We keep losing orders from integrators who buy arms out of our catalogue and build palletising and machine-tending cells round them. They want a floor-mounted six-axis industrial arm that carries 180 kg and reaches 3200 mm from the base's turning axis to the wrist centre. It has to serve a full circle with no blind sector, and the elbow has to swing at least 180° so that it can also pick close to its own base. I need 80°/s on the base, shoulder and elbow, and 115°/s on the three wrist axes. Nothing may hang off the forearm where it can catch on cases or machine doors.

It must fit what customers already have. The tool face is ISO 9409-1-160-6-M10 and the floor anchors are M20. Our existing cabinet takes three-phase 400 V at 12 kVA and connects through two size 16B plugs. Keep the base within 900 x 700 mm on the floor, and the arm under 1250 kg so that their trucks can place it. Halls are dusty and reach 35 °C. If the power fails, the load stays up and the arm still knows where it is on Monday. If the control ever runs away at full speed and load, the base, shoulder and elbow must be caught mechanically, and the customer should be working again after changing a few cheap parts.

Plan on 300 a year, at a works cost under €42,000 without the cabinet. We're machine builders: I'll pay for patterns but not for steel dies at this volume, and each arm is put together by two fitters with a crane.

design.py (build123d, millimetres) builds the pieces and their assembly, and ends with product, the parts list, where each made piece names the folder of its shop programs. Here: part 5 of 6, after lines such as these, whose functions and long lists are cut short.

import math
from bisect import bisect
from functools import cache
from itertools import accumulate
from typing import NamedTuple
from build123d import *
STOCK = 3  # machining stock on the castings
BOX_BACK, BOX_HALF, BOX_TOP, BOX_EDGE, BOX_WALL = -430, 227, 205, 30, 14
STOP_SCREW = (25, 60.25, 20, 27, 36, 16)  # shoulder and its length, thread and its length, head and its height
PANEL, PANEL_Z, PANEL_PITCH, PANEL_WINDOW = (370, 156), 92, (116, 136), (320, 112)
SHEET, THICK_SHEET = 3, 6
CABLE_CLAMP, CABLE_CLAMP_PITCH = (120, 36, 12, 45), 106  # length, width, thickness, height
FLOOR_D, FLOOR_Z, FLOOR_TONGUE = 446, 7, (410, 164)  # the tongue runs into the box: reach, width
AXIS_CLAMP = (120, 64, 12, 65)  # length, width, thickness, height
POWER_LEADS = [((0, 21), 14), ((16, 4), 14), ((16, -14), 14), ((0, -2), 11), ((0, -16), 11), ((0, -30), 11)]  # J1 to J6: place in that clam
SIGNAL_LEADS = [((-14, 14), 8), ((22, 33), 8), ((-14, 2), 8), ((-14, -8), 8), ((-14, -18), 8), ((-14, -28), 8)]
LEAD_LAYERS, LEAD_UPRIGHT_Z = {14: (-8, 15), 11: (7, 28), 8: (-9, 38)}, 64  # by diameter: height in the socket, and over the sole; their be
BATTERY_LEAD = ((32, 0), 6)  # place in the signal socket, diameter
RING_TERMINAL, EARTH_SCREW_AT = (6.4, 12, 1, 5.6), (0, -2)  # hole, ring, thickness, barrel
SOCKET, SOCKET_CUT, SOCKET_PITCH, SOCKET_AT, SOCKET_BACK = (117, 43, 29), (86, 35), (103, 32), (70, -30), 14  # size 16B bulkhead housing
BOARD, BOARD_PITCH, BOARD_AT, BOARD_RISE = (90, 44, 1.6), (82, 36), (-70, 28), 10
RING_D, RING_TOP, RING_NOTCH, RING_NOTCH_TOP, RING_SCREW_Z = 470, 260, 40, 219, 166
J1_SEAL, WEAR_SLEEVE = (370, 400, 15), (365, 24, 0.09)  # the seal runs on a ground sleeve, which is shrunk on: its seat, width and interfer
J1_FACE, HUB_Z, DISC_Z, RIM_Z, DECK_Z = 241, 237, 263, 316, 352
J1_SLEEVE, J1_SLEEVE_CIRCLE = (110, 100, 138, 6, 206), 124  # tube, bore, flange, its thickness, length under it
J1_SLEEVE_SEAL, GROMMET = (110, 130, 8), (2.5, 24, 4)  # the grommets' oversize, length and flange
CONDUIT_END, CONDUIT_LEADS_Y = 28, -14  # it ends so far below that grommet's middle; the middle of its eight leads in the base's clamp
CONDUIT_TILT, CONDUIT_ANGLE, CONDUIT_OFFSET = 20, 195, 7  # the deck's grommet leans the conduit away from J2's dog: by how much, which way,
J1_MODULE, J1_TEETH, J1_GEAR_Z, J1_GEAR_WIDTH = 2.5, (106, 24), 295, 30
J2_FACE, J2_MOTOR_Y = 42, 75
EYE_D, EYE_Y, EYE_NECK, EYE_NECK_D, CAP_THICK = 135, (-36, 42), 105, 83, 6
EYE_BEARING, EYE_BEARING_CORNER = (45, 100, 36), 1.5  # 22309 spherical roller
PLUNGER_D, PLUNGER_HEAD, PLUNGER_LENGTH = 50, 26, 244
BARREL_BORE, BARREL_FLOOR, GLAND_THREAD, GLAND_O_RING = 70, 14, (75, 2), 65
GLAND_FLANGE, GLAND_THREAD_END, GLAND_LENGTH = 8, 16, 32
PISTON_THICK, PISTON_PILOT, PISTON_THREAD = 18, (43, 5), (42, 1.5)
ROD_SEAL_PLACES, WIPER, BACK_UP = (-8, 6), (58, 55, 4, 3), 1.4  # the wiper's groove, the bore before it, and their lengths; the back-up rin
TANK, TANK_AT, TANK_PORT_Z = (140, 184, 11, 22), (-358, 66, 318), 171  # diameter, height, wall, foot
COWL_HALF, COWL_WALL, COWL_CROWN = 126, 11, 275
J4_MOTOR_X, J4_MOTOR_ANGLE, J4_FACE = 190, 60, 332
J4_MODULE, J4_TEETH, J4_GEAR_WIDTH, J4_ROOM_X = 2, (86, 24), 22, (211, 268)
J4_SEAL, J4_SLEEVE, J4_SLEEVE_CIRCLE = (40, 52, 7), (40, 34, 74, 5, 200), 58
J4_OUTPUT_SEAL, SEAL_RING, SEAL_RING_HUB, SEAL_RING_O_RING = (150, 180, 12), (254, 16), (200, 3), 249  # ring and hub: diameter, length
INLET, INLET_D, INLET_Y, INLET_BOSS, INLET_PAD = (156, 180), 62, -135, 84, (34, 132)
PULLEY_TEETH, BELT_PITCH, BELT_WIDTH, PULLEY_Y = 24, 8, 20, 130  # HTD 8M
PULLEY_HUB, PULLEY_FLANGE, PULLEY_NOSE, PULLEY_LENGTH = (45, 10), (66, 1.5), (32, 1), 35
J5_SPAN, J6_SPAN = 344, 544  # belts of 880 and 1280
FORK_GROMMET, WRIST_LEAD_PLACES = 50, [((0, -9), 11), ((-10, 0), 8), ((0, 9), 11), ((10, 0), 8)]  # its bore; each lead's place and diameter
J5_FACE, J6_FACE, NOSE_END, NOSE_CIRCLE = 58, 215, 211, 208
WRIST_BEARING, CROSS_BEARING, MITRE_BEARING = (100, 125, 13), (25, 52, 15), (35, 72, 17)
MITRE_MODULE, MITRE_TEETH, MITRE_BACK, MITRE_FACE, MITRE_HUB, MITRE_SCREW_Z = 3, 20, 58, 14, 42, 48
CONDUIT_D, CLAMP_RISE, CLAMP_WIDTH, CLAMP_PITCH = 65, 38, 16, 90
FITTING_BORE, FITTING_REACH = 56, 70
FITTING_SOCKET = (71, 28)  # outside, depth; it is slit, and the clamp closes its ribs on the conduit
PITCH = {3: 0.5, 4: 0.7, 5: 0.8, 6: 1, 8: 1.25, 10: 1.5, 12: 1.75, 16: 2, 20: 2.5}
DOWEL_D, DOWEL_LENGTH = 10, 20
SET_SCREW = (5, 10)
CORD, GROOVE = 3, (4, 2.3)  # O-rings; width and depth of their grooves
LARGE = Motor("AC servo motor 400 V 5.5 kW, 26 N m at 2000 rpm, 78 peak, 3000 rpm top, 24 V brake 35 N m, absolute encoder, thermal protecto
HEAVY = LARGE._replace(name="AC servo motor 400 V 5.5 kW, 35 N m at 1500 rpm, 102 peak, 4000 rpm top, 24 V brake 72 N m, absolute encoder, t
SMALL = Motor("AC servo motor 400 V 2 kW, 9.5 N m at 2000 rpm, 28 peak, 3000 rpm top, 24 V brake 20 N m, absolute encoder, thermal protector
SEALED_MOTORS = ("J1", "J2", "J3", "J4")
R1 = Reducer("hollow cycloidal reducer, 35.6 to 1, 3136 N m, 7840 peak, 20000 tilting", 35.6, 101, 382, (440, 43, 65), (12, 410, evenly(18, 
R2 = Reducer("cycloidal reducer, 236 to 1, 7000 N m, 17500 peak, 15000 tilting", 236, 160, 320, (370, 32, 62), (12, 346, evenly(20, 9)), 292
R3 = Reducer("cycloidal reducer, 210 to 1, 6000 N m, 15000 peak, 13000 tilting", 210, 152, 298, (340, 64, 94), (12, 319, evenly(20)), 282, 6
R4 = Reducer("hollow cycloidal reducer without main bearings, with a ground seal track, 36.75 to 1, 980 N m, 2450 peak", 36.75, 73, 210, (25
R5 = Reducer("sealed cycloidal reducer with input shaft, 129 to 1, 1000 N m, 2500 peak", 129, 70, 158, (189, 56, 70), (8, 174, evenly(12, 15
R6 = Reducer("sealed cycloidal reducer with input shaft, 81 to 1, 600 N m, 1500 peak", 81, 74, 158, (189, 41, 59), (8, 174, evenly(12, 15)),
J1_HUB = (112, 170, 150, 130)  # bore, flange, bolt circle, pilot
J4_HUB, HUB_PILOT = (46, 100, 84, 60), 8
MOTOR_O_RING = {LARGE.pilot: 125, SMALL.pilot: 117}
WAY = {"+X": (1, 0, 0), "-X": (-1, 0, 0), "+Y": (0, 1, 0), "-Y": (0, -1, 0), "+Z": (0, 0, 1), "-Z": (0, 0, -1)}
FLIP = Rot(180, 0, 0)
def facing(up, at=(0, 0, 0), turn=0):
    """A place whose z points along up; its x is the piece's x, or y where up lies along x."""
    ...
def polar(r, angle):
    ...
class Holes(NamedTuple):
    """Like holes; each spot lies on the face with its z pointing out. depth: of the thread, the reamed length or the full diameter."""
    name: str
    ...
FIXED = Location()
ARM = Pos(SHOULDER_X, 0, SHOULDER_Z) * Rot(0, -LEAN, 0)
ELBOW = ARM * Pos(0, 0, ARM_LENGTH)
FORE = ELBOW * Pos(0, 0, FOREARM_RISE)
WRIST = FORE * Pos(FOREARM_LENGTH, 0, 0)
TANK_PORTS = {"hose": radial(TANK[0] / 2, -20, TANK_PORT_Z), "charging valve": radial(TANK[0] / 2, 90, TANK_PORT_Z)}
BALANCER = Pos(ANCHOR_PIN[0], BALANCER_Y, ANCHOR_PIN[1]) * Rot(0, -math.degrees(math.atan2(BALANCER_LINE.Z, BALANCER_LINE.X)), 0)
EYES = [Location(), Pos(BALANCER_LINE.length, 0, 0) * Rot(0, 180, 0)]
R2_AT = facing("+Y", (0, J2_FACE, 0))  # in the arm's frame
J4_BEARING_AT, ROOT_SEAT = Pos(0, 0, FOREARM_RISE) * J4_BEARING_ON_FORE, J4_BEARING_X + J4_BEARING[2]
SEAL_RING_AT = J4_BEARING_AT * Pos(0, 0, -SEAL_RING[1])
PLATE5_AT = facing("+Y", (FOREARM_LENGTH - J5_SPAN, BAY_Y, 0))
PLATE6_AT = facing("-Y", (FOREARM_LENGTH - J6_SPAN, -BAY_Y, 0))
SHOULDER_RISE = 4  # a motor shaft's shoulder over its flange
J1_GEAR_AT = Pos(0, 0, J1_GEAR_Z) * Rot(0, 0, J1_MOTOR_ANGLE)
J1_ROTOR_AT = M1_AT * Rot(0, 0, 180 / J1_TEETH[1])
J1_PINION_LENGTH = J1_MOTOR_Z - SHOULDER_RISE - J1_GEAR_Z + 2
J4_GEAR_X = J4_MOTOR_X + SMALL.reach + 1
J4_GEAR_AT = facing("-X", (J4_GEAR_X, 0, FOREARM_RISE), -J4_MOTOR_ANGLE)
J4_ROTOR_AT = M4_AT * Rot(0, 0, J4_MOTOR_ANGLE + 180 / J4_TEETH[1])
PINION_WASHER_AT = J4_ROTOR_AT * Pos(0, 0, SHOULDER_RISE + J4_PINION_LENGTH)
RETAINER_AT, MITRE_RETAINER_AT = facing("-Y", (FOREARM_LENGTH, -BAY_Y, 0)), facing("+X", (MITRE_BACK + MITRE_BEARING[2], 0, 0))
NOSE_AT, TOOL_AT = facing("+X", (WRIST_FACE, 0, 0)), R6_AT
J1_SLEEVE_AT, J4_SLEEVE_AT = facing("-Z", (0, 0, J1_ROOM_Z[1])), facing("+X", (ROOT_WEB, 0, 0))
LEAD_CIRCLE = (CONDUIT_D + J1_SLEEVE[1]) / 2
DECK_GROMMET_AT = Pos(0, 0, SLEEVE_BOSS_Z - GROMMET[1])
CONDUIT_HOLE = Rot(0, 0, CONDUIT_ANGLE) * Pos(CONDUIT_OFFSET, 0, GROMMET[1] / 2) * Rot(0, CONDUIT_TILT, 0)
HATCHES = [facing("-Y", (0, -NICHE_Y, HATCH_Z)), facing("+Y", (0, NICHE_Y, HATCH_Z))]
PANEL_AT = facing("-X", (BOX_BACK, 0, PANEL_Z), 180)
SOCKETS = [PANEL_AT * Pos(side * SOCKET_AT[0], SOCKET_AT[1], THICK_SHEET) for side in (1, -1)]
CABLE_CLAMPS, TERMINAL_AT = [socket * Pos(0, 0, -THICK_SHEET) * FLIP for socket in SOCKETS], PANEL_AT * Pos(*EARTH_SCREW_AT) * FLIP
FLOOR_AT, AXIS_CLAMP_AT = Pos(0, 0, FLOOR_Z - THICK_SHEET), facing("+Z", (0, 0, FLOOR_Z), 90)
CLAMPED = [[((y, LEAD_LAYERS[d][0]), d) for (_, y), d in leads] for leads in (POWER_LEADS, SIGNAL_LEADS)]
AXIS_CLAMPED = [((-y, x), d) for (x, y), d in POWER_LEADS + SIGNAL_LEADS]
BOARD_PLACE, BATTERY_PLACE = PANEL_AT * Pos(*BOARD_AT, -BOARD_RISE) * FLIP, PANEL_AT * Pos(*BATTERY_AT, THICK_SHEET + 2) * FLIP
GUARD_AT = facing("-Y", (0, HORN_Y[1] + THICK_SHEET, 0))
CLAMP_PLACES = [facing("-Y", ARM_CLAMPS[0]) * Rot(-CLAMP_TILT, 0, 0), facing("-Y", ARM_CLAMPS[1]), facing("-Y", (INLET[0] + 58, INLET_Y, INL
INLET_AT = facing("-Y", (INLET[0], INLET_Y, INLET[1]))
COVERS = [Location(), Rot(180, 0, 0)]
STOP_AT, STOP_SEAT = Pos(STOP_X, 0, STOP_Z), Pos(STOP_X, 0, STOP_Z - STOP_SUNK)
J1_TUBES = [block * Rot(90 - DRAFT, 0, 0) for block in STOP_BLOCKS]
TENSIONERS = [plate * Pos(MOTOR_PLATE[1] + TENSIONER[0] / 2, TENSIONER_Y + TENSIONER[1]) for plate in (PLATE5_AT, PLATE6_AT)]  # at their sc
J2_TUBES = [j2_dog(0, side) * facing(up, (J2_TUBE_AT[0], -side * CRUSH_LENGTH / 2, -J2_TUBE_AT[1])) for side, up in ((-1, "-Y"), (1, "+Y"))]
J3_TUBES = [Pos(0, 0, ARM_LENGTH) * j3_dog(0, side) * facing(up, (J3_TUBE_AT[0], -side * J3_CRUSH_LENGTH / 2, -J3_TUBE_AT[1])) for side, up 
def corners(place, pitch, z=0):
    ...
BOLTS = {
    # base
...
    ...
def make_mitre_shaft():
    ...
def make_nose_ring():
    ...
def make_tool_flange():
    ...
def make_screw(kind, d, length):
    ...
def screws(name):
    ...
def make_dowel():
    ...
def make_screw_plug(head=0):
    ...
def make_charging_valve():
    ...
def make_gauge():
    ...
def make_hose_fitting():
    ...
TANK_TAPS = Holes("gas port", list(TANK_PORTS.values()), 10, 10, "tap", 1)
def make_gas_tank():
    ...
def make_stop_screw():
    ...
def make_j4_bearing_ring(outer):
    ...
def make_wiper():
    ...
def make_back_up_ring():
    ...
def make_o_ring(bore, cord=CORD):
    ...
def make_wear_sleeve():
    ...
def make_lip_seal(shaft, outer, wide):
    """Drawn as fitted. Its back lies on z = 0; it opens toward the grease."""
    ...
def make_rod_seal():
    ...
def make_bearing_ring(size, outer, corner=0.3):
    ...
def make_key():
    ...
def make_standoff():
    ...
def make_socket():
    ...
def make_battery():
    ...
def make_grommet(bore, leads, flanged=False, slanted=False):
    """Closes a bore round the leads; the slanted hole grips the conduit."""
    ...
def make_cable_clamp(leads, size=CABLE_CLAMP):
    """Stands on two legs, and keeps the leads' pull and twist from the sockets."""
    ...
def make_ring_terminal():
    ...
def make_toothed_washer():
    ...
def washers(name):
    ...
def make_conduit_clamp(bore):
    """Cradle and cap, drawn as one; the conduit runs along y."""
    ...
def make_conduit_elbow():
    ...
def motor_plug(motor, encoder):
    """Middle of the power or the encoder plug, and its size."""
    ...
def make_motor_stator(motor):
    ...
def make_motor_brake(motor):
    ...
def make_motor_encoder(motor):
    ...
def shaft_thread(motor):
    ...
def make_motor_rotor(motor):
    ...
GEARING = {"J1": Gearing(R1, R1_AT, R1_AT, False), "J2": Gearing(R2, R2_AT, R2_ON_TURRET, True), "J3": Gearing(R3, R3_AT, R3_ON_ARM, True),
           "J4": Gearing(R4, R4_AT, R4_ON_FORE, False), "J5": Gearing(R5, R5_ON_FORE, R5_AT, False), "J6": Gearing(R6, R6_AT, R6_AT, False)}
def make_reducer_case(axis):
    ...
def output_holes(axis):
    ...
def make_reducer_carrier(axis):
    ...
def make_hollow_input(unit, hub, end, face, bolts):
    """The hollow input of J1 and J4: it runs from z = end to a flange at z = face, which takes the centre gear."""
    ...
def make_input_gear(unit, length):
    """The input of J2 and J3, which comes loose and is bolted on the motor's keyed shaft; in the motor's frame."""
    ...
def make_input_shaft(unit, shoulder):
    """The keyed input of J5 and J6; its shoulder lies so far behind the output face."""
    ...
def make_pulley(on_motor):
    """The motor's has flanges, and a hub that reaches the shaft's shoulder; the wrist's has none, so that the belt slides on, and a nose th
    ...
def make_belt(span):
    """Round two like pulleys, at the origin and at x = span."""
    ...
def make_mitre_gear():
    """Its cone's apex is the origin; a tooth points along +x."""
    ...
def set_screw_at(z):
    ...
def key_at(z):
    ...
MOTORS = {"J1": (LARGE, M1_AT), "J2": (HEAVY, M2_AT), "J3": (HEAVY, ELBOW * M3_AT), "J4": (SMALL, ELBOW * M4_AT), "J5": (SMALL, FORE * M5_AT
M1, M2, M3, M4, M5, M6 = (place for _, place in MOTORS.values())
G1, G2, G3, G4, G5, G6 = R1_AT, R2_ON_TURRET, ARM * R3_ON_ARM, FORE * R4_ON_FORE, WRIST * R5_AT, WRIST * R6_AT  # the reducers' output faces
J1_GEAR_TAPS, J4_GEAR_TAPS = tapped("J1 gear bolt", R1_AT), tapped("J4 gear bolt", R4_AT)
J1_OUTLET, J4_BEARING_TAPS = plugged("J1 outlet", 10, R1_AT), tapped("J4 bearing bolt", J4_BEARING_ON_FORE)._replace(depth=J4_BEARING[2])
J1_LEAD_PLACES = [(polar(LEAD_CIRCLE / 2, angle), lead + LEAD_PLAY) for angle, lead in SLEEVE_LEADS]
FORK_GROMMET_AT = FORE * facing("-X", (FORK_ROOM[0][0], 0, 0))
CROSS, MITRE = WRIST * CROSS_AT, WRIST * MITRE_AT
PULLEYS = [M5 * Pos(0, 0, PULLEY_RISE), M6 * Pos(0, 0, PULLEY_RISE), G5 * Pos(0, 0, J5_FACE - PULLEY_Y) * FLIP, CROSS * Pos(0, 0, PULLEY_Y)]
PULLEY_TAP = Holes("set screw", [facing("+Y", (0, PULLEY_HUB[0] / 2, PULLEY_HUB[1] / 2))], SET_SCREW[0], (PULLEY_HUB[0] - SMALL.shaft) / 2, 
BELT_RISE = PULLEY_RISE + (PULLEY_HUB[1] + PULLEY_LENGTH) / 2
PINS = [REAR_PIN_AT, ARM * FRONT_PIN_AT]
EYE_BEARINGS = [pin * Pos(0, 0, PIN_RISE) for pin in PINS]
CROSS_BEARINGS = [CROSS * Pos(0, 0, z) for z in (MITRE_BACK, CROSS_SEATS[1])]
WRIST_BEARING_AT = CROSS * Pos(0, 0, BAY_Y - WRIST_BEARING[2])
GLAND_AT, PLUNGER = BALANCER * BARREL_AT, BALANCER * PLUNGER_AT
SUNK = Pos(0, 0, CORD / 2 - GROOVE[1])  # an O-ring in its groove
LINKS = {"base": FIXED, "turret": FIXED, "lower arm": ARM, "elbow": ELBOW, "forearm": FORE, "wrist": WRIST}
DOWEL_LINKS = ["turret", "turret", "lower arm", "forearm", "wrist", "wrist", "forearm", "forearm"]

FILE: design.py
GREASE_PLUGS = [LINKS[link] * place for link, place in PLUGS.values()]
HOSE_ENDS = [PLUNGER * GAS_PORTS["hose"], Pos(TANK_AT) * TANK_PORTS["hose"]]
VALVE_AT = Pos(TANK_AT) * TANK_PORTS["charging valve"]
CRUSH_TUBES = [*J1_TUBES, *(ARM * place for place in J2_TUBES)]


# ---------------------------------------------------------------- Words for the product
def spot(place, *p):
    return [round(v, 3) for v in (place * Pos(*p)).position]


def way(place, along="+Z"):
    return [round(v, 5) for v in (place * Pos(*WAY[along])).position - place.position]


def threads(*holes):
    return [{"male": False, "d": h.d, "pitch": h.pitch, "from": spot(s), "to": spot(s, 0, 0, -h.depth)} for h in holes if h.kind == "tap" for s in h.spots]


def thread(male, d, pitch, a, b):
    return {"male": male, "d": d, "pitch": pitch, "from": [0, 0, a], "to": [0, 0, b]}


def made(name, material, finish, *planned):
    return {name: {"folder": name.lower().replace(" ", "_"), "material": material, "finish": finish, **({"threads": list(planned)} if planned else {})}}


def bought(name, sold_as, material, finish, grams, *tapped_holes):
    return {name: {"bought": sold_as, "material": material, "finish": finish, "grams": round(grams, 1), **({"threads": list(tapped_holes)} if tapped_holes else {})}}


def motor_pieces(axis):
    motor = MOTORS[axis][0]
    sold_as = motor.name + ", with shaft oil seal" * (axis in SEALED_MOTORS)
    part = lambda name, finish, share, *more: bought(f"{axis} motor {name}", sold_as, "steel", finish, 1000 * share * motor.kg, *more)
    return part("stator", BLACK, 0.56) | part("rotor", "bright steel", 0.24, *threads(shaft_thread(motor))) | part("brake", BLACK, 0.16) | part("encoder", BLACK, 0.04)


def reducer_pieces(axis, *input_holes):
    unit = GEARING[axis].unit
    part = lambda name, finish, share, *holes: bought(f"{axis} reducer {name}", unit.name, "steel", finish, 1000 * share * unit.kg, *threads(*holes))
    case, carrier, shaft = unit.shares
    return part("case", "blackened steel", case) | part("carrier", "ground steel", carrier, output_holes(axis), *[J1_OUTLET] * (axis == "J1")) | part("input", "ground steel", shaft, *input_holes)


def bearing_pieces(name, sold_as, grams):
    return bought(name + " outer ring", sold_as, "bearing steel", "ground steel", 0.65 * grams) | bought(name + " inner ring", sold_as, "bearing steel", "ground steel", 0.35 * grams)


def copies(*names):
    """Each name's copies: all of a set of bolts or their washers, the one named, or the only one."""
    count = lambda n: len(BOLTS[bolt].spots) if (bolt := n.replace("washer", "bolt")) in BOLTS else 1
    return [c for n in names for c in ([n] if n.rpartition("-")[2].isdigit() else [f"{n}-{k + 1}" for k in range(count(n))])]


def put(names, place=FIXED, along="+Z", travel=60):
    return {"put": copies(*names.split(", ")), "from": way(place, along), "travel": travel}


def fasten(name, frame=FIXED, only=slice(None), travel=0):
    """One step for each way that those bolts point."""
    ways = {}
    for copy, s in list(zip(copies(name), BOLTS[name].spots))[only]:
        ways.setdefault(tuple(way(frame * s)), []).append(copy)
    return [{"put": group, "from": list(out), "travel": travel or BOLTS[name].length + 2} for out, group in ways.items()]


def group(name, steps, place, along, travel):
    return [{"group": name, "steps": steps}, {"put": ["@" + name], "from": way(place, along), "travel": travel}]


def plugs(link):
    return [f"Grease plug-{k + 1}" for k, (on, _) in enumerate(PLUGS.values()) if on == link]


def motor(axis):
    return ", ".join(f"{axis} motor {part}" for part in ("stator", "rotor", "brake", "encoder"))


def reducer(axis):
    return ", ".join(f"{axis} reducer {part}" for part in ("case", "carrier", "input")[:3 - GEARING[axis].closed])


def rings(name, copy=1):
    return f"{name} outer ring-{copy}, {name} inner ring-{copy}"


def hinge(name, on, moves, place, along="+Z", **more):
    return {"name": name, "type": "hinge", "on": on, "moves": moves, "at": spot(place), "axis": way(place, along), **more}


def plug(axis, encoder):
    """The last points of a motor's cable, in the world."""
    servo, place = MOTORS[axis]
    (_, y, z), size = motor_plug(servo, encoder)
    return [(place, size + 14, y, z), (place, size, y, z)]


def cable(d, finish, *legs):
    """legs: (body, points); a point is (x, y, z) in that link's frame, or has a frame of its own in front."""
    points = [(link, Vector(spot(*p) if len(p) == 4 else spot(LINKS[link], *p))) for link, leg in legs for p in leg]
    through = []
    for k, (link, p) in enumerate(points):
        back, on = p - points[max(k - 1, 0)][1], points[min(k + 1, len(points) - 1)][1] - p
        along = back + on if min(back.length, on.length) == 0 else back / back.length ** 2 + on / on.length ** 2
        through.append([link, [round(v, 1) for v in p], [round(v, 3) for v in along.normalized()]])
    return {"d": d, "finish": finish, "through": through}


WHITE, BLUE_GREY, DARK, BLACK = "#f2f2f2 paint", "#4f6275 paint", "#3c3c40 paint", "#1c1c1e paint"
IRON, ALLOY, PLATE, STEEL, TOUGH = "ductile iron", "aluminium A356", "mild steel S235", "steel C45", "alloy steel 42CrMo4"
GEAR_STEEL, STRONG_PLATE, LEAD = "case-hardening steel 16MnCr5", "structural steel S355", "black rubber"
CROSSED_ROLLER = "bolted crossed roller bearing 160 x 295 x 35, static 173 kN, sealed"
BRIGHT_BOLTS = ("J3 output bolt", "Tube root bolt", "Cover screw", "Arm clamp screw", "Elbow clamp screw", "Guard screw")

if __name__ == "__main__":
    hatch, end_washer, eye, eye_cap, pin = make_hatch(), make_end_washer(), make_balancer_eye(), make_eye_cap(), make_balancer_pin()
    side_cover, motor_plate, tensioner, crush_tube, rod_seal = make_side_cover(), make_motor_plate(), make_tensioner(), make_crush_tube(), make_rod_seal()
    dowel, screw_plug, standoff, socket, clamp, hose_fitting = make_dowel(), make_screw_plug(), make_standoff(), make_socket(), make_conduit_clamp(CONDUIT_D), make_hose_fitting()
    motor_pulley, wrist_pulley, mitre_gear, parallel_key, set_screw = make_pulley(True), make_pulley(False), make_mitre_gear(), make_key(), make_screw("ISO4026", *SET_SCREW)

    assembly = Compound(children=[
        FIXED * make_base(),  # Base-1
        FIXED * make_j1_ring(),  # J1 ring-1
        *[place * hatch for place in HATCHES],  # Hatch
        STOP_AT * make_stop_lever(),  # Stop lever-1
        *[place * crush_tube for place in CRUSH_TUBES],  # Crush tube
        FLOOR_AT * make_floor_plate(),  # Floor plate-1
        PANEL_AT * make_connector_panel(),  # Connector panel-1
        BOARD_PLACE * make_battery_board(),  # Battery board-1
        FIXED * make_turret(),  # Turret-1
        GUARD_AT * make_conduit_guard(),  # Conduit guard-1
        J1_SLEEVE_AT * make_j1_sleeve(),  # J1 sleeve-1
        J1_GEAR_AT * make_j1_centre_gear(),  # J1 centre gear-1
        J1_ROTOR_AT * Pos(0, 0, SHOULDER_RISE) * make_j1_pinion(),  # J1 pinion-1
        J1_ROTOR_AT * Pos(0, 0, SHOULDER_RISE + J1_PINION_LENGTH) * end_washer,  # End washer-1
        EYE_BEARINGS[0] * Pos(0, 0, EYE_BEARING[2]) * end_washer,  # End washer-2
        EYE_BEARINGS[1] * Pos(0, 0, EYE_BEARING[2]) * end_washer,  # End washer-3
        *[place * pin for place in PINS],  # Balancer pin
        *[BALANCER * place * eye for place in EYES],  # Balancer eye
        *[BALANCER * place * facing("+Y", (0, EYE_Y[0], 0)) * eye_cap for place in EYES],  # Eye cap
        PLUNGER * make_plunger(),  # Plunger-1
        PLUNGER * Pos(0, 0, PLUNGER_LENGTH) * make_piston(),  # Piston-1
        GLAND_AT * make_gland(),  # Gland-1
        GLAND_AT * make_barrel(),  # Barrel-1
        ARM * make_lower_arm(),  # Lower arm-1
        *[ARM * place * make_j3_crush_tube() for place in J3_TUBES],  # J3 crush tube
        ELBOW * make_elbow_housing(),  # Elbow housing-1
        ELBOW * SEAL_RING_AT * make_seal_ring(),  # Seal ring-1
        ELBOW * J4_GEAR_AT * make_j4_centre_gear(),  # J4 centre gear-1
        ELBOW * J4_ROTOR_AT * Pos(0, 0, SHOULDER_RISE) * make_j4_pinion(),  # J4 pinion-1
        ELBOW * PINION_WASHER_AT * make_j4_pinion_washer(),  # J4 pinion washer-1
        FORE * make_forearm_root(),  # Forearm root-1
        FORE * J4_SLEEVE_AT * make_j4_sleeve(),  # J4 sleeve-1
        FORE * make_extension_tube(),  # Extension tube-1
        FORE * make_fork(),  # Fork-1
        *[FORE * place * side_cover for place in COVERS],  # Side cover
        *[FORE * place * motor_plate for place in (PLATE5_AT, PLATE6_AT)],  # Motor plate
        *[FORE * place * tensioner for place in TENSIONERS],  # Tensioner
        FORE * RETAINER_AT * make_bearing_retainer(),  # Bearing retainer-1
        WRIST * make_wrist_body(),  # Wrist body-1
        WRIST * MITRE_RETAINER_AT * make_mitre_retainer(),  # Mitre retainer-1
        CROSS * make_trunnion(),  # Trunnion-1
        CROSS * make_cross_shaft(),  # Cross shaft-1
        MITRE * make_mitre_shaft(),  # Mitre shaft-1
        WRIST * NOSE_AT * make_nose_ring(),  # Nose ring-1
        WRIST * TOOL_AT * make_tool_flange(),  # Tool flange-1

        M1 * make_motor_stator(LARGE),  # J1 motor stator-1
        J1_ROTOR_AT * make_motor_rotor(LARGE),  # J1 motor rotor-1
        M1 * make_motor_brake(LARGE),  # J1 motor brake-1
        M1 * make_motor_encoder(LARGE),  # J1 motor encoder-1
        M2 * make_motor_stator(HEAVY),  # J2 motor stator-1
        M2 * make_motor_rotor(HEAVY),  # J2 motor rotor-1
        M2 * make_motor_brake(HEAVY),  # J2 motor brake-1
        M2 * make_motor_encoder(HEAVY),  # J2 motor encoder-1
        M3 * make_motor_stator(HEAVY),  # J3 motor stator-1
        M3 * make_motor_rotor(HEAVY),  # J3 motor rotor-1
        M3 * make_motor_brake(HEAVY),  # J3 motor brake-1
        M3 * make_motor_encoder(HEAVY),  # J3 motor encoder-1
        M4 * make_motor_stator(SMALL),  # J4 motor stator-1
        ELBOW * J4_ROTOR_AT * make_motor_rotor(SMALL),  # J4 motor rotor-1
        M4 * make_motor_brake(SMALL),  # J4 motor brake-1
        M4 * make_motor_encoder(SMALL),  # J4 motor encoder-1
        M5 * make_motor_stator(SMALL),  # J5 motor stator-1
        M5 * make_motor_rotor(SMALL),  # J5 motor rotor-1
        M5 * make_motor_brake(SMALL),  # J5 motor brake-1
        M5 * make_motor_encoder(SMALL),  # J5 motor encoder-1
        M6 * make_motor_stator(SMALL),  # J6 motor stator-1
        M6 * make_motor_rotor(SMALL),  # J6 motor rotor-1
        M6 * make_motor_brake(SMALL),  # J6 motor brake-1
        M6 * make_motor_encoder(SMALL),  # J6 motor encoder-1

        G1 * make_reducer_case("J1"),  # J1 reducer case-1
        G1 * make_reducer_carrier("J1"),  # J1 reducer carrier-1
        G1 * make_hollow_input(R1, J1_HUB, -R1.length, J1_GEAR_Z - J1_FACE, J1_GEAR_TAPS),  # J1 reducer input-1
        ARM * R2_AT * make_reducer_case("J2"),  # J2 reducer case-1
        G2 * make_reducer_carrier("J2"),  # J2 reducer carrier-1
        M2 * make_input_gear(R2, J2_MOTOR_Y - J2_FACE + R2.length - 4),  # J2 reducer input-1
        G3 * make_reducer_case("J3"),  # J3 reducer case-1
        G3 * make_reducer_carrier("J3"),  # J3 reducer carrier-1
        M3 * make_input_gear(R3, 145),  # J3 reducer input-1
        G4 * make_reducer_case("J4"),  # J4 reducer case-1
        G4 * make_reducer_carrier("J4"),  # J4 reducer carrier-1
        G4 * make_hollow_input(R4, J4_HUB, -2, J4_GEAR_X - J4_FACE, J4_GEAR_TAPS),  # J4 reducer input-1
        G5 * make_reducer_case("J5"),  # J5 reducer case-1
        G5 * make_reducer_carrier("J5"),  # J5 reducer carrier-1
        G5 * make_input_shaft(R5, PULLEY_Y - J5_FACE),  # J5 reducer input-1
        G6 * make_reducer_case("J6"),  # J6 reducer case-1
        G6 * make_reducer_carrier("J6"),  # J6 reducer carrier-1
        G6 * Rot(0, 0, 180 / MITRE_TEETH) * make_input_shaft(R6, J6_SHOULDER),  # J6 reducer input-1

        *[place * motor_pulley for place in PULLEYS[:2]],  # Motor pulley
        *[place * wrist_pulley for place in PULLEYS[2:]],  # Wrist pulley
        FORE * PLATE5_AT * Pos(0, 0, BELT_RISE) * make_belt(J5_SPAN),  # J5 belt-1
        FORE * PLATE6_AT * Pos(0, 0, BELT_RISE) * make_belt(J6_SPAN),  # J6 belt-1
        *[place * mitre_gear for place in (CROSS, MITRE)],  # Mitre gear
        *[place * parallel_key for place in (CROSS * key_at(CROSS_KEYS[0]), CROSS * key_at(CROSS_KEYS[1]), MITRE * key_at(CROSS_KEYS[0]))],  # Key
        *[place * set_screw_at(PULLEY_HUB[1] / 2) * set_screw for place in PULLEYS],  # Pulley set screw
        *[place * set_screw_at(MITRE_SCREW_Z) * set_screw for place in (CROSS, MITRE)],  # Mitre set screw
        *[place * make_bearing_ring(EYE_BEARING, True) for place in EYE_BEARINGS],  # Eye bearing outer ring
        *[place * make_bearing_ring(EYE_BEARING, False, EYE_BEARING_CORNER) for place in EYE_BEARINGS],  # Eye bearing inner ring
        *[place * make_bearing_ring(CROSS_BEARING, True) for place in CROSS_BEARINGS],  # Cross bearing outer ring
        *[place * make_bearing_ring(CROSS_BEARING, False) for place in CROSS_BEARINGS],  # Cross bearing inner ring
        WRIST_BEARING_AT * make_bearing_ring(WRIST_BEARING, True),  # Wrist bearing outer ring-1
        WRIST_BEARING_AT * make_bearing_ring(WRIST_BEARING, False),  # Wrist bearing inner ring-1
        MITRE * Pos(0, 0, MITRE_BACK) * make_bearing_ring(MITRE_BEARING, True),  # Mitre bearing outer ring-1
        MITRE * Pos(0, 0, MITRE_BACK) * make_bearing_ring(MITRE_BEARING, False),  # Mitre bearing inner ring-1
        ELBOW * J4_BEARING_AT * make_j4_bearing_ring(True),  # J4 bearing outer ring-1
        ELBOW * J4_BEARING_AT * make_j4_bearing_ring(False),  # J4 bearing inner ring-1

        facing("-Z", (0, 0, RING_TOP)) * make_lip_seal(*J1_SEAL),  # J1 seal-1
        facing("-Z", (0, 0, DISC_Z - 1)) * make_wear_sleeve(),  # Wear sleeve-1
        J1_GEAR_AT * Pos(0, 0, HUB_PILOT) * make_lip_seal(*J1_SLEEVE_SEAL),  # J1 sleeve seal-1
        DECK_GROMMET_AT * make_grommet(J1_SLEEVE[0] - 2 * STOCK, J1_LEAD_PLACES, slanted=True),  # Deck grommet-1
        FORK_GROMMET_AT * make_grommet(FORK_GROMMET, WRIST_LEAD_PLACES, True),  # Fork grommet-1
        ELBOW * facing("+X", (J4_ROOM_X[0] - J4_SEAL[2] - 1, *J4_AXIS)) * make_lip_seal(*J4_SEAL),  # J4 seal-1
        ELBOW * SEAL_RING_AT * Pos(0, 0, SEAL_BACK) * FLIP * make_lip_seal(*J4_OUTPUT_SEAL),  # J4 output seal-1
        ELBOW * SEAL_RING_AT * Pos(0, 0, SEAL_RING[1] / 2) * make_o_ring(SEAL_RING_O_RING),  # Seal ring O-ring-1
        *[GLAND_AT * Pos(0, 0, z) * rod_seal for z in ROD_SEAL_PLACES],  # Rod seal
        GLAND_AT * Pos(0, 0, GLAND_MOUTH) * make_wiper(),  # Wiper-1
        GLAND_AT * Pos(0, 0, RING_GROOVE[2] - GROOVE[0] / 2) * make_o_ring(GLAND_O_RING),  # Gland O-ring-1
        GLAND_AT * Pos(0, 0, RING_GROOVE[1]) * make_back_up_ring(),  # Back-up ring-1
        G1 * SUNK * make_o_ring(R1.seal),  # J1 O-ring-1
        G2 * SUNK * make_o_ring(R2.seal),  # J2 O-ring-1
        G3 * SUNK * make_o_ring(R3.seal),  # J3 O-ring-1
        G4 * SUNK * make_o_ring(R4.seal),  # J4 O-ring-1
        G5 * SUNK * make_o_ring(R5.seal),  # J5 O-ring-1
        G6 * SUNK * make_o_ring(R6.seal),  # J6 O-ring-1
        *[place * SUNK * make_o_ring(MOTOR_O_RING[LARGE.pilot]) for place in (M1, M2, M3)],  # Motor O-ring
        M4 * SUNK * make_o_ring(MOTOR_O_RING[SMALL.pilot]),  # J4 motor O-ring-1
        PLUNGER * Pos(0, 0, PLUNGER_HEAD) * make_bellows(),  # Bellows-1
        Pos(TANK_AT) * make_gas_tank(),  # Gas tank-1
        VALVE_AT * make_charging_valve(),  # Charging valve-1
        *[place * hose_fitting for place in HOSE_ENDS],  # Hose fitting
        PLUNGER * GAS_PORTS["gauge"] * make_gauge(),  # Gauge-1
        PLUNGER * GAS_PORTS["burst plug"] * make_screw_plug(),  # Burst plug-1
        STOP_SEAT * make_stop_screw(),  # Stop screw-1
        *[place * screw_plug for place in GREASE_PLUGS],  # Grease plug
        PORT_AT * make_screw_plug(3),  # Port plug-1
        *[LINKS[link] * place * Pos(0, 0, -DOWEL_LENGTH / 2) * dowel for link, place in zip(DOWEL_LINKS, DOWELS.values())],  # Dowel

        SOCKETS[0] * socket,  # Power socket-1
        SOCKETS[1] * make_socket(),  # Signal socket-1
        CABLE_CLAMPS[0] * make_cable_clamp(CLAMPED[0]),  # Power cable clamp-1
        CABLE_CLAMPS[1] * make_cable_clamp([*CLAMPED[1], BATTERY_LEAD]),  # Signal cable clamp-1
        AXIS_CLAMP_AT * make_cable_clamp(AXIS_CLAMPED, AXIS_CLAMP),  # Axis cable clamp-1
        TERMINAL_AT * make_ring_terminal(),  # Earth terminal-1
        BATTERY_PLACE * make_battery(),  # Battery-1
        *[place * standoff for place in corners(BOARD_PLACE, BOARD_PITCH, -BOARD_RISE)],  # Standoff
        *[ARM * place * clamp for place in CLAMP_PLACES[:2]],  # Conduit clamp
        ELBOW * CLAMP_PLACES[2] * make_conduit_clamp(FITTING_SOCKET[0]),  # Elbow clamp-1
        ELBOW * INLET_AT * make_conduit_elbow(),  # Conduit elbow-1

        TERMINAL_AT * Pos(0, 0, RING_TERMINAL[2]) * make_toothed_washer(),  # Earth lock washer-1
        *[FORE * washer for washer in washers("J4 output bolt")],  # J4 output washer
        *[FORE * washer for washer in washers("J4 bearing bolt")],  # J4 bearing washer
        *[FORE * washer for washer in washers("Tube root bolt")],  # Tube root washer
        *[FORE * washer for washer in washers("Tube front bolt")],  # Tube front washer
        *[FORE * washer for washer in washers("Motor plate bolt")],  # Motor plate washer
        *[FIXED * screw for screw in screws("J1 case bolt")],  # J1 case bolt
        *[FIXED * screw for screw in screws("Ring screw")],  # Ring screw
        *[FIXED * screw for screw in screws("Hatch screw")],  # Hatch screw
        *[FIXED * screw for screw in screws("Panel screw")],  # Panel screw
        *[FIXED * screw for screw in screws("Socket screw")],  # Socket screw
        *[FIXED * screw for screw in screws("Board screw")],  # Board screw
        *[FIXED * screw for screw in screws("Cable clamp screw")],  # Cable clamp screw
        *[FIXED * screw for screw in screws("Axis clamp screw")],  # Axis clamp screw
        *[FIXED * screw for screw in screws("Floor screw")],  # Floor screw
        *[FIXED * screw for screw in screws("Earth screw")],  # Earth screw
        *[FIXED * screw for screw in screws("Battery screw")],  # Battery screw
        *[FIXED * screw for screw in screws("Earth bolt")],  # Earth bolt
        *[FIXED * screw for screw in screws("J1 stop screw")],  # J1 stop screw
        *[FIXED * screw for screw in screws("J1 output bolt")],  # J1 output bolt
        *[FIXED * screw for screw in screws("J1 gear bolt")],  # J1 gear bolt
        *[FIXED * screw for screw in screws("J1 sleeve screw")],  # J1 sleeve screw
        *[FIXED * screw for screw in screws("J1 motor bolt")],  # J1 motor bolt
        *[FIXED * screw for screw in screws("J1 pinion bolt")],  # J1 pinion bolt
        *[FIXED * screw for screw in screws("J2 output bolt")],  # J2 output bolt
        *[FIXED * screw for screw in screws("J2 motor bolt")],  # J2 motor bolt
        *[FIXED * screw for screw in screws("J2 input bolt")],  # J2 input bolt
        *[FIXED * screw for screw in screws("Guard screw")],  # Guard screw
        *[FIXED * screw for screw in screws("Rear pin bolt")],  # Rear pin bolt
        *[FIXED * screw for screw in screws("Rear pin screw")],  # Rear pin screw
        *[FIXED * screw for screw in screws("Tank bolt")],  # Tank bolt
        *[BALANCER * screw for screw in screws("Eye screw")],  # Eye screw
        *[BALANCER * screw for screw in screws("Cap set screw")],  # Cap set screw
        *[ARM * screw for screw in screws("J2 case bolt")],  # J2 case bolt
        *[ARM * screw for screw in screws("Front pin bolt")],  # Front pin bolt
        *[ARM * screw for screw in screws("Front pin screw")],  # Front pin screw
        *[ARM * screw for screw in screws("J2 stop screw")],  # J2 stop screw
        *[ARM * screw for screw in screws("J3 stop screw with thread lock")],  # J3 stop screw with thread lock
        *[ARM * screw for screw in screws("Arm clamp screw")],  # Arm clamp screw
        *[ARM * screw for screw in screws("J3 output bolt")],  # J3 output bolt
        *[ELBOW * screw for screw in screws("J3 case bolt")],  # J3 case bolt
        *[ELBOW * screw for screw in screws("J3 motor bolt")],  # J3 motor bolt
        *[ELBOW * screw for screw in screws("J3 input bolt")],  # J3 input bolt
        *[ELBOW * screw for screw in screws("J4 case bolt")],  # J4 case bolt
        *[ELBOW * screw for screw in screws("J4 barrel bolt")],  # J4 barrel bolt
        *[ELBOW * screw for screw in screws("J4 gear bolt")],  # J4 gear bolt
        *[ELBOW * screw for screw in screws("J4 motor bolt")],  # J4 motor bolt
        *[ELBOW * screw for screw in screws("J4 pinion bolt")],  # J4 pinion bolt
        *[ELBOW * screw for screw in screws("Elbow clamp screw")],  # Elbow clamp screw
        *[FORE * screw for screw in screws("J4 output bolt")],  # J4 output bolt
        *[FORE * screw for screw in screws("J4 bearing bolt")],  # J4 bearing bolt
        *[FORE * screw for screw in screws("J4 sleeve screw")],  # J4 sleeve screw
        *[FORE * screw for screw in screws("Tube root bolt")],  # Tube root bolt
        *[FORE * screw for screw in screws("Tube front bolt")],  # Tube front bolt
        *[FORE * screw for screw in screws("J5 case bolt")],  # J5 case bolt
        *[FORE * screw for screw in screws("Retainer screw")],  # Retainer screw
        *[FORE * screw for screw in screws("Wrist motor bolt")],  # Wrist motor bolt
        *[FORE * screw for screw in screws("Motor plate bolt")],  # Motor plate bolt
        *[FORE * screw for screw in screws("Tensioner screw")],  # Tensioner screw
        *[FORE * screw for screw in screws("Cover screw")],  # Cover screw
        *[WRIST * screw for screw in screws("J5 output bolt")],  # J5 output bolt
        *[WRIST * screw for screw in screws("Trunnion bolt")],  # Trunnion bolt
        *[WRIST * screw for screw in screws("Mitre retainer screw")],  # Mitre retainer screw
        *[WRIST * screw for screw in screws("J6 case bolt")],  # J6 case bolt
        *[WRIST * screw for screw in screws("Nose screw")],  # Nose screw
        *[WRIST * screw for screw in screws("J6 output bolt")],  # J6 output bolt
    ])

    TURRET_LEADS = [  # power or encoder, motor, its lead in the base, way over the deck
        (False, "J1", POWER_LEADS[0], [(-48, 30, 452), (-130, 2, 470), (-215, 30, 500), (-268, 95, 548)]),
        (True, "J1", SIGNAL_LEADS[0], [(-68, 8, 466), (-130, -8, 490), (-215, 15, 540), (-262, 80, 580), (-240, 124, 620)]),
        (False, "J2", POWER_LEADS[1], [(8, 72, 450), (14, 150, 466), (60, 236, 478)]),
        (True, "J2", SIGNAL_LEADS[1], [(20, 56, 420), (26, 100, 442), (30, 170, 442), (84, 268, 462), (126, 301, 498)])]
    ELBOW_LEADS = [  # power or encoder, motor, place in the inlet, way to the motor
        (False, "J3", (-19, -4), [(137, -40, 200), (140, 30, 236), (140, 120, 214), (112, 175, 130)]),
        (True, "J3", (-9, -17), [(156, -44, 204), (160, 30, 244), (154, 140, 218), (112, 211, 142), (74, 230, 92)]),
        (False, "J4", (-15, 12), [(112, -40, 215), (84, 30, 240), (66, 122, 256), (60, 160, 336), (60, 140, 412)]),
        (True, "J4", (2, -15), [(124, -56, 190), (60, 20, 236), (30, 112, 262), (24, 146, 336), (24, 126, 410)])]
    WRIST_LEADS = [  # power or encoder, motor, place in the inlet, way through the fork
        (False, "J5", (-5, -2), [(1087, -16, -50), (1203, -16, -78), (1327, -16, -80), (1355, -16, -80), (1381, -16, -69)]),
        (True, "J5", (7, -4), [(1087, -40, -45), (1203, -48, -73), (1337, -51, -72), (1365, -52, -68), (1388, -52, -54)]),
        (False, "J6", (-3, 13), [(1087, 12, 66), (1153, 16, 80), (1181, 16, 69)]),
        (True, "J6", (8, 8), [(1097, 42, 42), (1162, 52, 66), (1188, 52, 53)])]
    SOCKET_X = BOX_BACK - THICK_SHEET + SOCKET_BACK
    FLOOR_WAY = [(-330, 0.92, 0.78), (-270, 0.66, 0.26), (-210, 0.33, 0.02), (-150, 0.08, 0), (-90, 0, 0)]  # x, and what is left of the socket's offset aside and in height

    def from_socket(encoder, aside, up):
        return [(x, SOCKET_AT[0] * (1 if encoder else -1) + aside, PANEL_Z + SOCKET_AT[1] + up) for x in (SOCKET_X, BOX_BACK + CABLE_CLAMP[3] - 15, BOX_BACK + CABLE_CLAMP[3] + 5)]

    def through_base(encoder, at, d):
        """From the socket along the floor, and up through the clamp on the axis; none of this moves."""
        (x, y), (up, low) = at, LEAD_LAYERS[d]
        start, r = from_socket(encoder, y, up), LEAD_UPRIGHT_Z - low
        run = [(along, y + aside * (start[0][1] - y), low + high * (start[0][2] - low)) for along, aside, high in FLOOR_WAY]
        bend = [(x - r + u, y, LEAD_UPRIGHT_Z + v) for u, v in (polar(r, angle) for angle in (285, 315, 345))]
        return [*start, *run, (x - 1.25 * r, y, low), *bend, *((x, y, FLOOR_Z + AXIS_CLAMP[3] + over) for over in (0, 10))]

    def in_sleeve(angle, z):
        return *polar(LEAD_CIRCLE / 2, angle), z

    def in_conduit(x, y):
        """The lead's way into the conduit's end."""
        u, v, _ = spot(Rot(0, 0, -CONDUIT_ANGLE), x, y - CONDUIT_LEADS_Y, 0)
        return [(DECK_GROMMET_AT * CONDUIT_HOLE, u, v, z) for z in (-CONDUIT_END, -GROMMET[1] / 2)]

    def from_inlet(u, v):
        bend = [(INLET[0] + CLAMP_RISE + x, INLET_Y + y, INLET[1] + v) for x, y in (polar(CLAMP_RISE - u, angle) for angle in (270, 240, 210, 180))]
        return [(INLET[0] + FITTING_REACH + 10, *bend[0][1:]), *bend, (INLET[0] + u, 24 - COWL_HALF, INLET[1] + v)]

    product = {
        "name": "Six-axis industrial arm, 180 kg, 3200 mm",
        "yearly": 300,
        "pieces": {
            **made("Base", IRON, BLUE_GREY), **made("J1 ring", IRON, BLUE_GREY), **made("Hatch", PLATE, BLUE_GREY), **made("Floor plate", PLATE, BLUE_GREY), **made("Connector panel", PLATE, BLUE_GREY), **made("Battery board", "FR4", "green"),
            **made("Stop lever", TOUGH, BLUE_GREY), **made("Crush tube", STRONG_PLATE, BLUE_GREY), **made("J3 crush tube", STRONG_PLATE, WHITE), **made("Tensioner", PLATE, "zinc steel"),
            **made("Turret", IRON, WHITE), **made("Conduit guard", PLATE, WHITE), **made("J1 sleeve", STEEL, "blackened steel"), **made("J1 centre gear", GEAR_STEEL, "steel"), **made("J1 pinion", GEAR_STEEL, "steel"),
            **made("End washer", STRONG_PLATE, "zinc steel"), **made("J4 pinion washer", STRONG_PLATE, "zinc steel"), **made("Balancer pin", TOUGH, "steel"), **made("Balancer eye", IRON, DARK), **made("Eye cap", STEEL, DARK),
            **made("Plunger", TOUGH, DARK, thread(True, *PISTON_THREAD, PLUNGER_GROOVE[2], PLUNGER_END), *threads(*PLUNGER_HOLES)),
            **made("Piston", "phosphor bronze", "bronze", thread(False, *PISTON_THREAD, PISTON_PILOT[1] + 1, PISTON_THICK)),
            **made("Gland", "phosphor bronze", DARK, thread(True, *GLAND_THREAD, RELIEF, GLAND_THREAD_END)), **made("Barrel", TOUGH, DARK, thread(False, *GLAND_THREAD, 0, GLAND_THREAD_END)),
            **made("Lower arm", IRON, WHITE), **made("Elbow housing", IRON, WHITE), **made("Seal ring", "aluminium 6061-T6", "aluminium"), **made("J4 centre gear", GEAR_STEEL, "steel"), **made("J4 pinion", GEAR_STEEL, "steel"),
            **made("Forearm root", ALLOY, WHITE), **made("J4 sleeve", STEEL, "blackened steel"), **made("Extension tube", ALLOY, WHITE), **made("Fork", ALLOY, WHITE), **made("Side cover", ALLOY, WHITE),
            **made("Motor plate", PLATE, "zinc steel"), **made("Bearing retainer", STEEL, "steel"), **made("Wrist body", ALLOY, WHITE), **made("Mitre retainer", PLATE, "zinc steel"), **made("Trunnion", STEEL, "steel"),
            **made("Cross shaft", TOUGH, "steel"), **made("Mitre shaft", TOUGH, "steel"), **made("Nose ring", "aluminium 6061-T6", DARK), **made("Tool flange", STEEL, "blackened steel"),
            **{name: piece for axis in MOTORS for name, piece in motor_pieces(axis).items()},
            **reducer_pieces("J1", J1_GEAR_TAPS), **reducer_pieces("J2"), **reducer_pieces("J3"), **reducer_pieces("J4", J4_GEAR_TAPS), **reducer_pieces("J5"), **reducer_pieces("J6"),
            **bought("Motor pulley", "timing pulley HTD 8M, 24 teeth, 20 mm belt, flanged, long hub, bore 22, keyway", STEEL, "blackened steel", 630, *threads(PULLEY_TAP)),
            **bought("Wrist pulley", "timing pulley HTD 8M, 24 teeth, 20 mm belt, no flanges, bore 22, keyway", STEEL, "blackened steel", 490, *threads(PULLEY_TAP)),
            "J5 belt": {"bought": "timing belt HTD 8M, 20 wide, endless, 880 long, 110 teeth", "material": "rubber", "finish": LEAD, "grams": 100, "flexible": True},
            "J6 belt": {"bought": "timing belt HTD 8M, 20 wide, endless, 1280 long, 160 teeth", "material": "rubber", "finish": LEAD, "grams": 145, "flexible": True},
            **bought("Mitre gear", "mitre gear module 3, 20 teeth, hardened, bore 22, keyway", "steel C45", "steel", 390,
                     *threads(Holes("set screw", [facing("+Y", (0, MITRE_HUB / 2, MITRE_SCREW_Z))], SET_SCREW[0], (MITRE_HUB - SMALL.shaft) / 2, "tap", PITCH[5]))),
            **bought("Key", "round-ended feather key, 6 square, 20 long", "steel C45", "bright steel", 5.3),
            "Pulley set screw": {"bought": "ISO4026 M5x10"}, "Mitre set screw": {"bought": "ISO4026 M5x10"},
            **bearing_pieces("Eye bearing", "spherical roller bearing 22309, 45 x 100 x 36, sealed", 1380), **bearing_pieces("Cross bearing", "ball bearing 6205-2RS, 25 x 52 x 15", 130),
            **bearing_pieces("Wrist bearing", "thin section bearing 100 x 125 x 13, radial, 18.3 kN, C3, sealed", 306), **bearing_pieces("Mitre bearing", "ball bearing 6207-2RS, 35 x 72 x 17", 290),
            **bought("J4 bearing outer ring", CROSSED_ROLLER, "bearing steel", "ground steel", 6546), **bought("J4 bearing inner ring", CROSSED_ROLLER, "bearing steel", "ground steel", 4854, *threads(J4_BEARING_TAPS)),
            **bought("J1 seal", "rotary shaft seal 370 x 400 x 15, type A, nbr", "rubber", LEAD, 420), **bought("J4 seal", "rotary shaft seal 40 x 52 x 7, type A, nbr", "rubber", LEAD, 13),
            **bought("J4 output seal", "rotary shaft seal 150 x 180 x 12, type A, nbr", "rubber", LEAD, 135), "Seal ring O-ring": {"bought": f"ORING {SEAL_RING_O_RING}x{CORD}"},
            **bought("Wear sleeve", "shaft wear sleeve 365 x 370 x 24, hard-chromed and plunge-ground", "steel", "ground steel", 505),
            **bought("J1 sleeve seal", "rotary shaft seal 110 x 130 x 8, type A, nbr", "rubber", LEAD, 48),
            **bought("Deck grommet", "split cable grommet for a 104 bore, with ribs that lock one 65 conduit at 20 degrees, and loose holes for four leads, epdm", "rubber", LEAD, 130),
            **bought("Fork grommet", "split cable grommet for a 50 bore, four leads, epdm", "rubber", LEAD, 65),
            **bought("Rod seal", "hydraulic rod seal 50 x 60 x 7.3, polyurethane u-cup, 400 bar", "polyurethane rubber, 93 shore a", "blue", 5.8),
            **bought("Wiper", "rod wiper 50 x 58 x 4/7, polyurethane", "polyurethane rubber, 93 shore a", "blue", 3.6),
            "Back-up ring": {"bought": "back-up ring 65.2 x 70 x 1.4, scarf-cut, ptfe", "material": "PTFE", "finish": "white plastic", "grams": 1.5, "flexible": True},
            "Gland O-ring": {"bought": f"ORING {GLAND_O_RING}x{CORD}"}, **{axis + " O-ring": {"bought": f"ORING {g.unit.seal}x{CORD}"} for axis, g in GEARING.items()},
            "Motor O-ring": {"bought": f"ORING {MOTOR_O_RING[LARGE.pilot]}x{CORD}"}, "J4 motor O-ring": {"bought": f"ORING {MOTOR_O_RING[SMALL.pilot]}x{CORD}"},
            **bought("Bellows", "rod bellows 70 x 84, 60 to 180 long, with breather hole, nbr", "rubber", LEAD, 110),
            **bought("Charging valve", "nitrogen charging valve M10x1 taper, seals in its thread, 400 bar", "steel", "zinc steel", 14, thread(True, 10, 1, 0, -7)),
            **bought("Gauge", "miniature pressure gauge 23, 0 to 400 bar, M10x1 taper, seals in its thread", "stainless steel 304", "bright steel", 24, thread(True, 10, 1, 0, -7)),
            **bought("Burst plug", "rupture plug for gas springs, bursts at 380 bar, M10x1 taper, hexagon socket 5", "stainless steel 304", "bright steel", 3.9, thread(True, 10, 1, 0, -8) | {"taper": "1:16"}),
            **bought("Gas tank", "nitrogen compensation tank for gas springs, 1.5 litres, 400 bar, with a square foot and two ports M10x1", "alloy steel", WHITE, 11300, *threads(TANK_TAPS)),
            **bought("Hose fitting", "swivel end of a gas spring hose DN4, 400 bar, M10x1 taper, seals in its thread", "steel", "zinc steel", 32, thread(True, 10, 1, 0, -7)),
            **bought("Stop screw", "shoulder screw 25 x 60, M20, ISO 7379, 12.9", "alloy steel 12.9", "blackened steel", 410, thread(True, STOP_SCREW[2], PITCH[STOP_SCREW[2]], -4, -STOP_SCREW[3])),
            **bought("Grease plug", "taper screw plug DIN906 M10x1, steel, hexagon socket 5", PLATE, "zinc steel", 3.9, thread(True, 10, 1, 0, -8) | {"taper": "1:16"}),
            **bought("Port plug", "flanged blanking plug M10x1, hexagon socket 5", PLATE, "zinc steel", 7.3, thread(True, 10, 1, 0, -8)),
            "Dowel": {"bought": f"ISO2338 {DOWEL_D}x{DOWEL_LENGTH}"},
            **bought("Power socket", "heavy-duty bulkhead connector size 16B, keyed, 690 V, 9 x 40 A + 9 x 16 A + 12 x 10 A + earth", "aluminium", "grey paint", 330),
            **bought("Signal socket", "heavy-duty bulkhead connector size 16B, keyed, 50 V, 72 x 10 A, shielded", "aluminium", "grey paint", 290),
            **bought("Power cable clamp", "split cable clamp on legs, with rubber inserts for three leads of 14 and three of 11", "PA6", "black plastic", 55),
            **bought("Signal cable clamp", "split cable clamp on legs, with rubber inserts for six leads of 8 and one of 6", "PA6", "black plastic", 60),
            **bought("Axis cable clamp", "split cable clamp on legs, with rubber inserts for three leads of 14, three of 11 and six of 8", "PA6", "black plastic", 100),
            **bought("Earth terminal", "crimp ring terminal M6, bare, 4-6 mm2", "copper, tinned", "tin", 1.9),
            **bought("Earth lock washer", "toothed lock washer DIN6797 A, for M6", "spring steel", "zinc steel", 0.3),
            **{name.replace("bolt", "washer"): {"bought": f"ISO7089 M{BOLTS[name].size}"} for name in ("J4 output bolt", "J4 bearing bolt", "Tube root bolt", "Tube front bolt", "Motor plate bolt")},
            **bought("Battery", "lithium thionyl chloride pack 3.6 V 8 Ah, in a flanged case for a panel, with a keyed plug at its back", "ABS", "black plastic", 85),
            **bought("Standoff", "brass board pillar M3, 10 high, with a 6 stud", "brass", "brass", 2.2, thread(True, 3, 0.5, -0.75, -6), thread(False, 3, 0.5, 10, 4)),
            **bought("Conduit clamp", "two-part conduit clamp 65, with a rib that locks in the corrugation", "aluminium", "aluminium", 60),
            **bought("Elbow clamp", "two-part pipe clamp 71", "aluminium", "aluminium", 60),
            **bought("Conduit elbow", "conduit elbow fitting 65, 90 degrees, with a slit socket whose ribs lock in the corrugation, polyamide", "PA6", "#2a2a2c plastic", 110),
            **{name: {"bought": f"{b.kind} M{b.size}x{b.length}", **({"finish": "zinc steel"} if name in BRIGHT_BOLTS else {})} for name, b in BOLTS.items()},
        },
        "bodies": {
            "base": copies("Base"),
            "stop lever": copies("Stop lever"),
            "turret": copies("Turret", "Wear sleeve", "Conduit guard", "J1 sleeve", "J1 reducer carrier", "J2 reducer carrier", "J1 O-ring", "J2 O-ring", "Motor O-ring-1", "Motor O-ring-2", "Dowel-1", "Dowel-2", *plugs("turret"),
                             *(f"{axis} motor {part}" for axis in ("J1", "J2") for part in ("stator", "brake", "encoder")), "Balancer pin-1", "Eye bearing inner ring-1", "End washer-2", "Deck grommet",
                             "J1 output bolt", "J1 sleeve screw", "J1 motor bolt", "J2 output bolt", "J2 motor bolt", "Guard screw", "Rear pin bolt", "Rear pin screw", "Gas tank", "Charging valve", "Hose fitting-2", "Tank bolt"),
            "J1 input": copies("J1 reducer input", "J1 centre gear", "J1 sleeve seal", "J1 gear bolt"),
            "J1 rotor": copies("J1 motor rotor", "J1 pinion", "End washer-1", "J1 pinion bolt"),
            "J2 rotor": copies("J2 motor rotor", "J2 reducer input", "J2 input bolt"),
            "plunger": copies("Plunger", "Piston", "Hose fitting-1", "Gauge", "Burst plug", "Balancer eye-1", "Eye screw-1", "Eye cap-1", "Cap set screw-1", "Cap set screw-2", "Eye bearing outer ring-1", "Bellows"),
            "barrel": copies("Barrel", "Gland", "Rod seal-1", "Rod seal-2", "Wiper", "Gland O-ring", "Back-up ring", "Balancer eye-2", "Eye screw-2", "Eye cap-2", "Cap set screw-3", "Cap set screw-4", "Eye bearing outer ring-2"),
            "lower arm": copies("Lower arm", "J2 reducer case", "J3 reducer carrier", "J3 O-ring", "Dowel-3", *plugs("lower arm"), "Balancer pin-2", "Eye bearing inner ring-2", "End washer-3", "Conduit clamp-1", "Conduit clamp-2",
                                "Crush tube-3", "Crush tube-4", "J2 stop screw", "J3 crush tube-1", "J3 crush tube-2", "J3 stop screw with thread lock", "J2 case bolt", "Front pin bolt", "Front pin screw", "Arm clamp screw", "J3 output bolt"),
            "elbow": copies("Elbow housing", "J3 reducer case", "J4 reducer case", "J4 seal", "Motor O-ring-3", "J4 motor O-ring", *plugs("elbow"), "J4 bearing outer ring", "J4 barrel bolt", "Elbow clamp", "Conduit elbow",
                            "Seal ring", "J4 output seal", "Seal ring O-ring",
                            *(f"{axis} motor {part}" for axis in ("J3", "J4") for part in ("stator", "brake", "encoder")), "J3 case bolt", "J3 motor bolt", "J4 case bolt", "J4 motor bolt", "Elbow clamp screw"),
            "J3 rotor": copies("J3 motor rotor", "J3 reducer input", "J3 input bolt"),
            "J4 input": copies("J4 reducer input", "J4 centre gear", "J4 gear bolt"),
            "J4 rotor": copies("J4 motor rotor", "J4 pinion", "J4 pinion washer", "J4 pinion bolt"),
            "forearm": copies("Forearm root", "J4 sleeve", "Extension tube", "Fork", "Side cover-1", "Side cover-2", "Motor plate-1", "Motor plate-2", "Bearing retainer", "J4 reducer carrier", "J5 reducer case", "J4 O-ring",
                              "Dowel-4", "Dowel-7", "Dowel-8", "J5 belt", "J6 belt", "Wrist bearing outer ring", *(f"{axis} motor {part}" for axis in ("J5", "J6") for part in ("stator", "brake", "encoder")),
                              "J4 bearing inner ring", "J4 bearing bolt", "J4 bearing washer", "Tube root washer", "Tube front washer", "Fork grommet", "Tensioner-1", "Tensioner-2", "Tensioner screw",
                              "J4 output washer", "Motor plate washer", "J4 output bolt", "J4 sleeve screw", "Tube root bolt", "Tube front bolt", "J5 case bolt", "Retainer screw", "Wrist motor bolt", "Motor plate bolt", "Cover screw"),
            "J5 rotor": copies("J5 motor rotor", "Motor pulley-1", "Pulley set screw-1"),
            "J5 input": copies("J5 reducer input", "Wrist pulley-1", "Pulley set screw-3"),
            "J6 rotor": copies("J6 motor rotor", "Motor pulley-2", "Pulley set screw-2"),
            "wrist": copies("Wrist body", "Trunnion", "Nose ring", "J5 reducer carrier", "J6 reducer case", "J5 O-ring", "Dowel-5", *plugs("wrist"), "Wrist bearing inner ring", "Cross bearing outer ring-1", "Cross bearing outer ring-2",
                            "Mitre bearing outer ring", "Mitre retainer", "Mitre retainer screw", "J5 output bolt", "Trunnion bolt", "J6 case bolt", "Nose screw"),
            "cross shaft": copies("Cross shaft", "Wrist pulley-2", "Pulley set screw-4", "Mitre gear-1", "Mitre set screw-1", "Key-1", "Key-2", "Cross bearing inner ring-1", "Cross bearing inner ring-2"),
            "J6 input": copies("Mitre shaft", "J6 reducer input", "Mitre gear-2", "Mitre set screw-2", "Key-3", "Mitre bearing inner ring"),
            "flange": copies("Tool flange", "J6 reducer carrier", "J6 O-ring", "Dowel-6", "J6 output bolt"),
        },
        "joins": [
            ["J1 seal-1", "J1 ring-1", "press"], ["Wear sleeve-1", "Turret-1", "press"], ["J4 seal-1", "Elbow housing-1", "press"], ["J1 sleeve seal-1", "J1 centre gear-1", "press"],
            ["Deck grommet-1", "Turret-1", "press"], ["Fork grommet-1", "Fork-1", "press"], ["Conduit elbow-1", "Elbow clamp-1", "clamp"], ["J4 output seal-1", "Seal ring-1", "press"],
            *([f"Dowel-{k + 1}", host + "-1", "press"] for k, host in enumerate([*(axis + " reducer carrier" for axis in GEARING), "Forearm root", "Fork"])),
            ["Wrist bearing inner ring-1", "Trunnion-1", "press"], ["Mitre bearing inner ring-1", "Mitre shaft-1", "press"],
            *([f"Cross bearing inner ring-{k}", "Cross shaft-1", "press"] for k in (1, 2)),
        ],
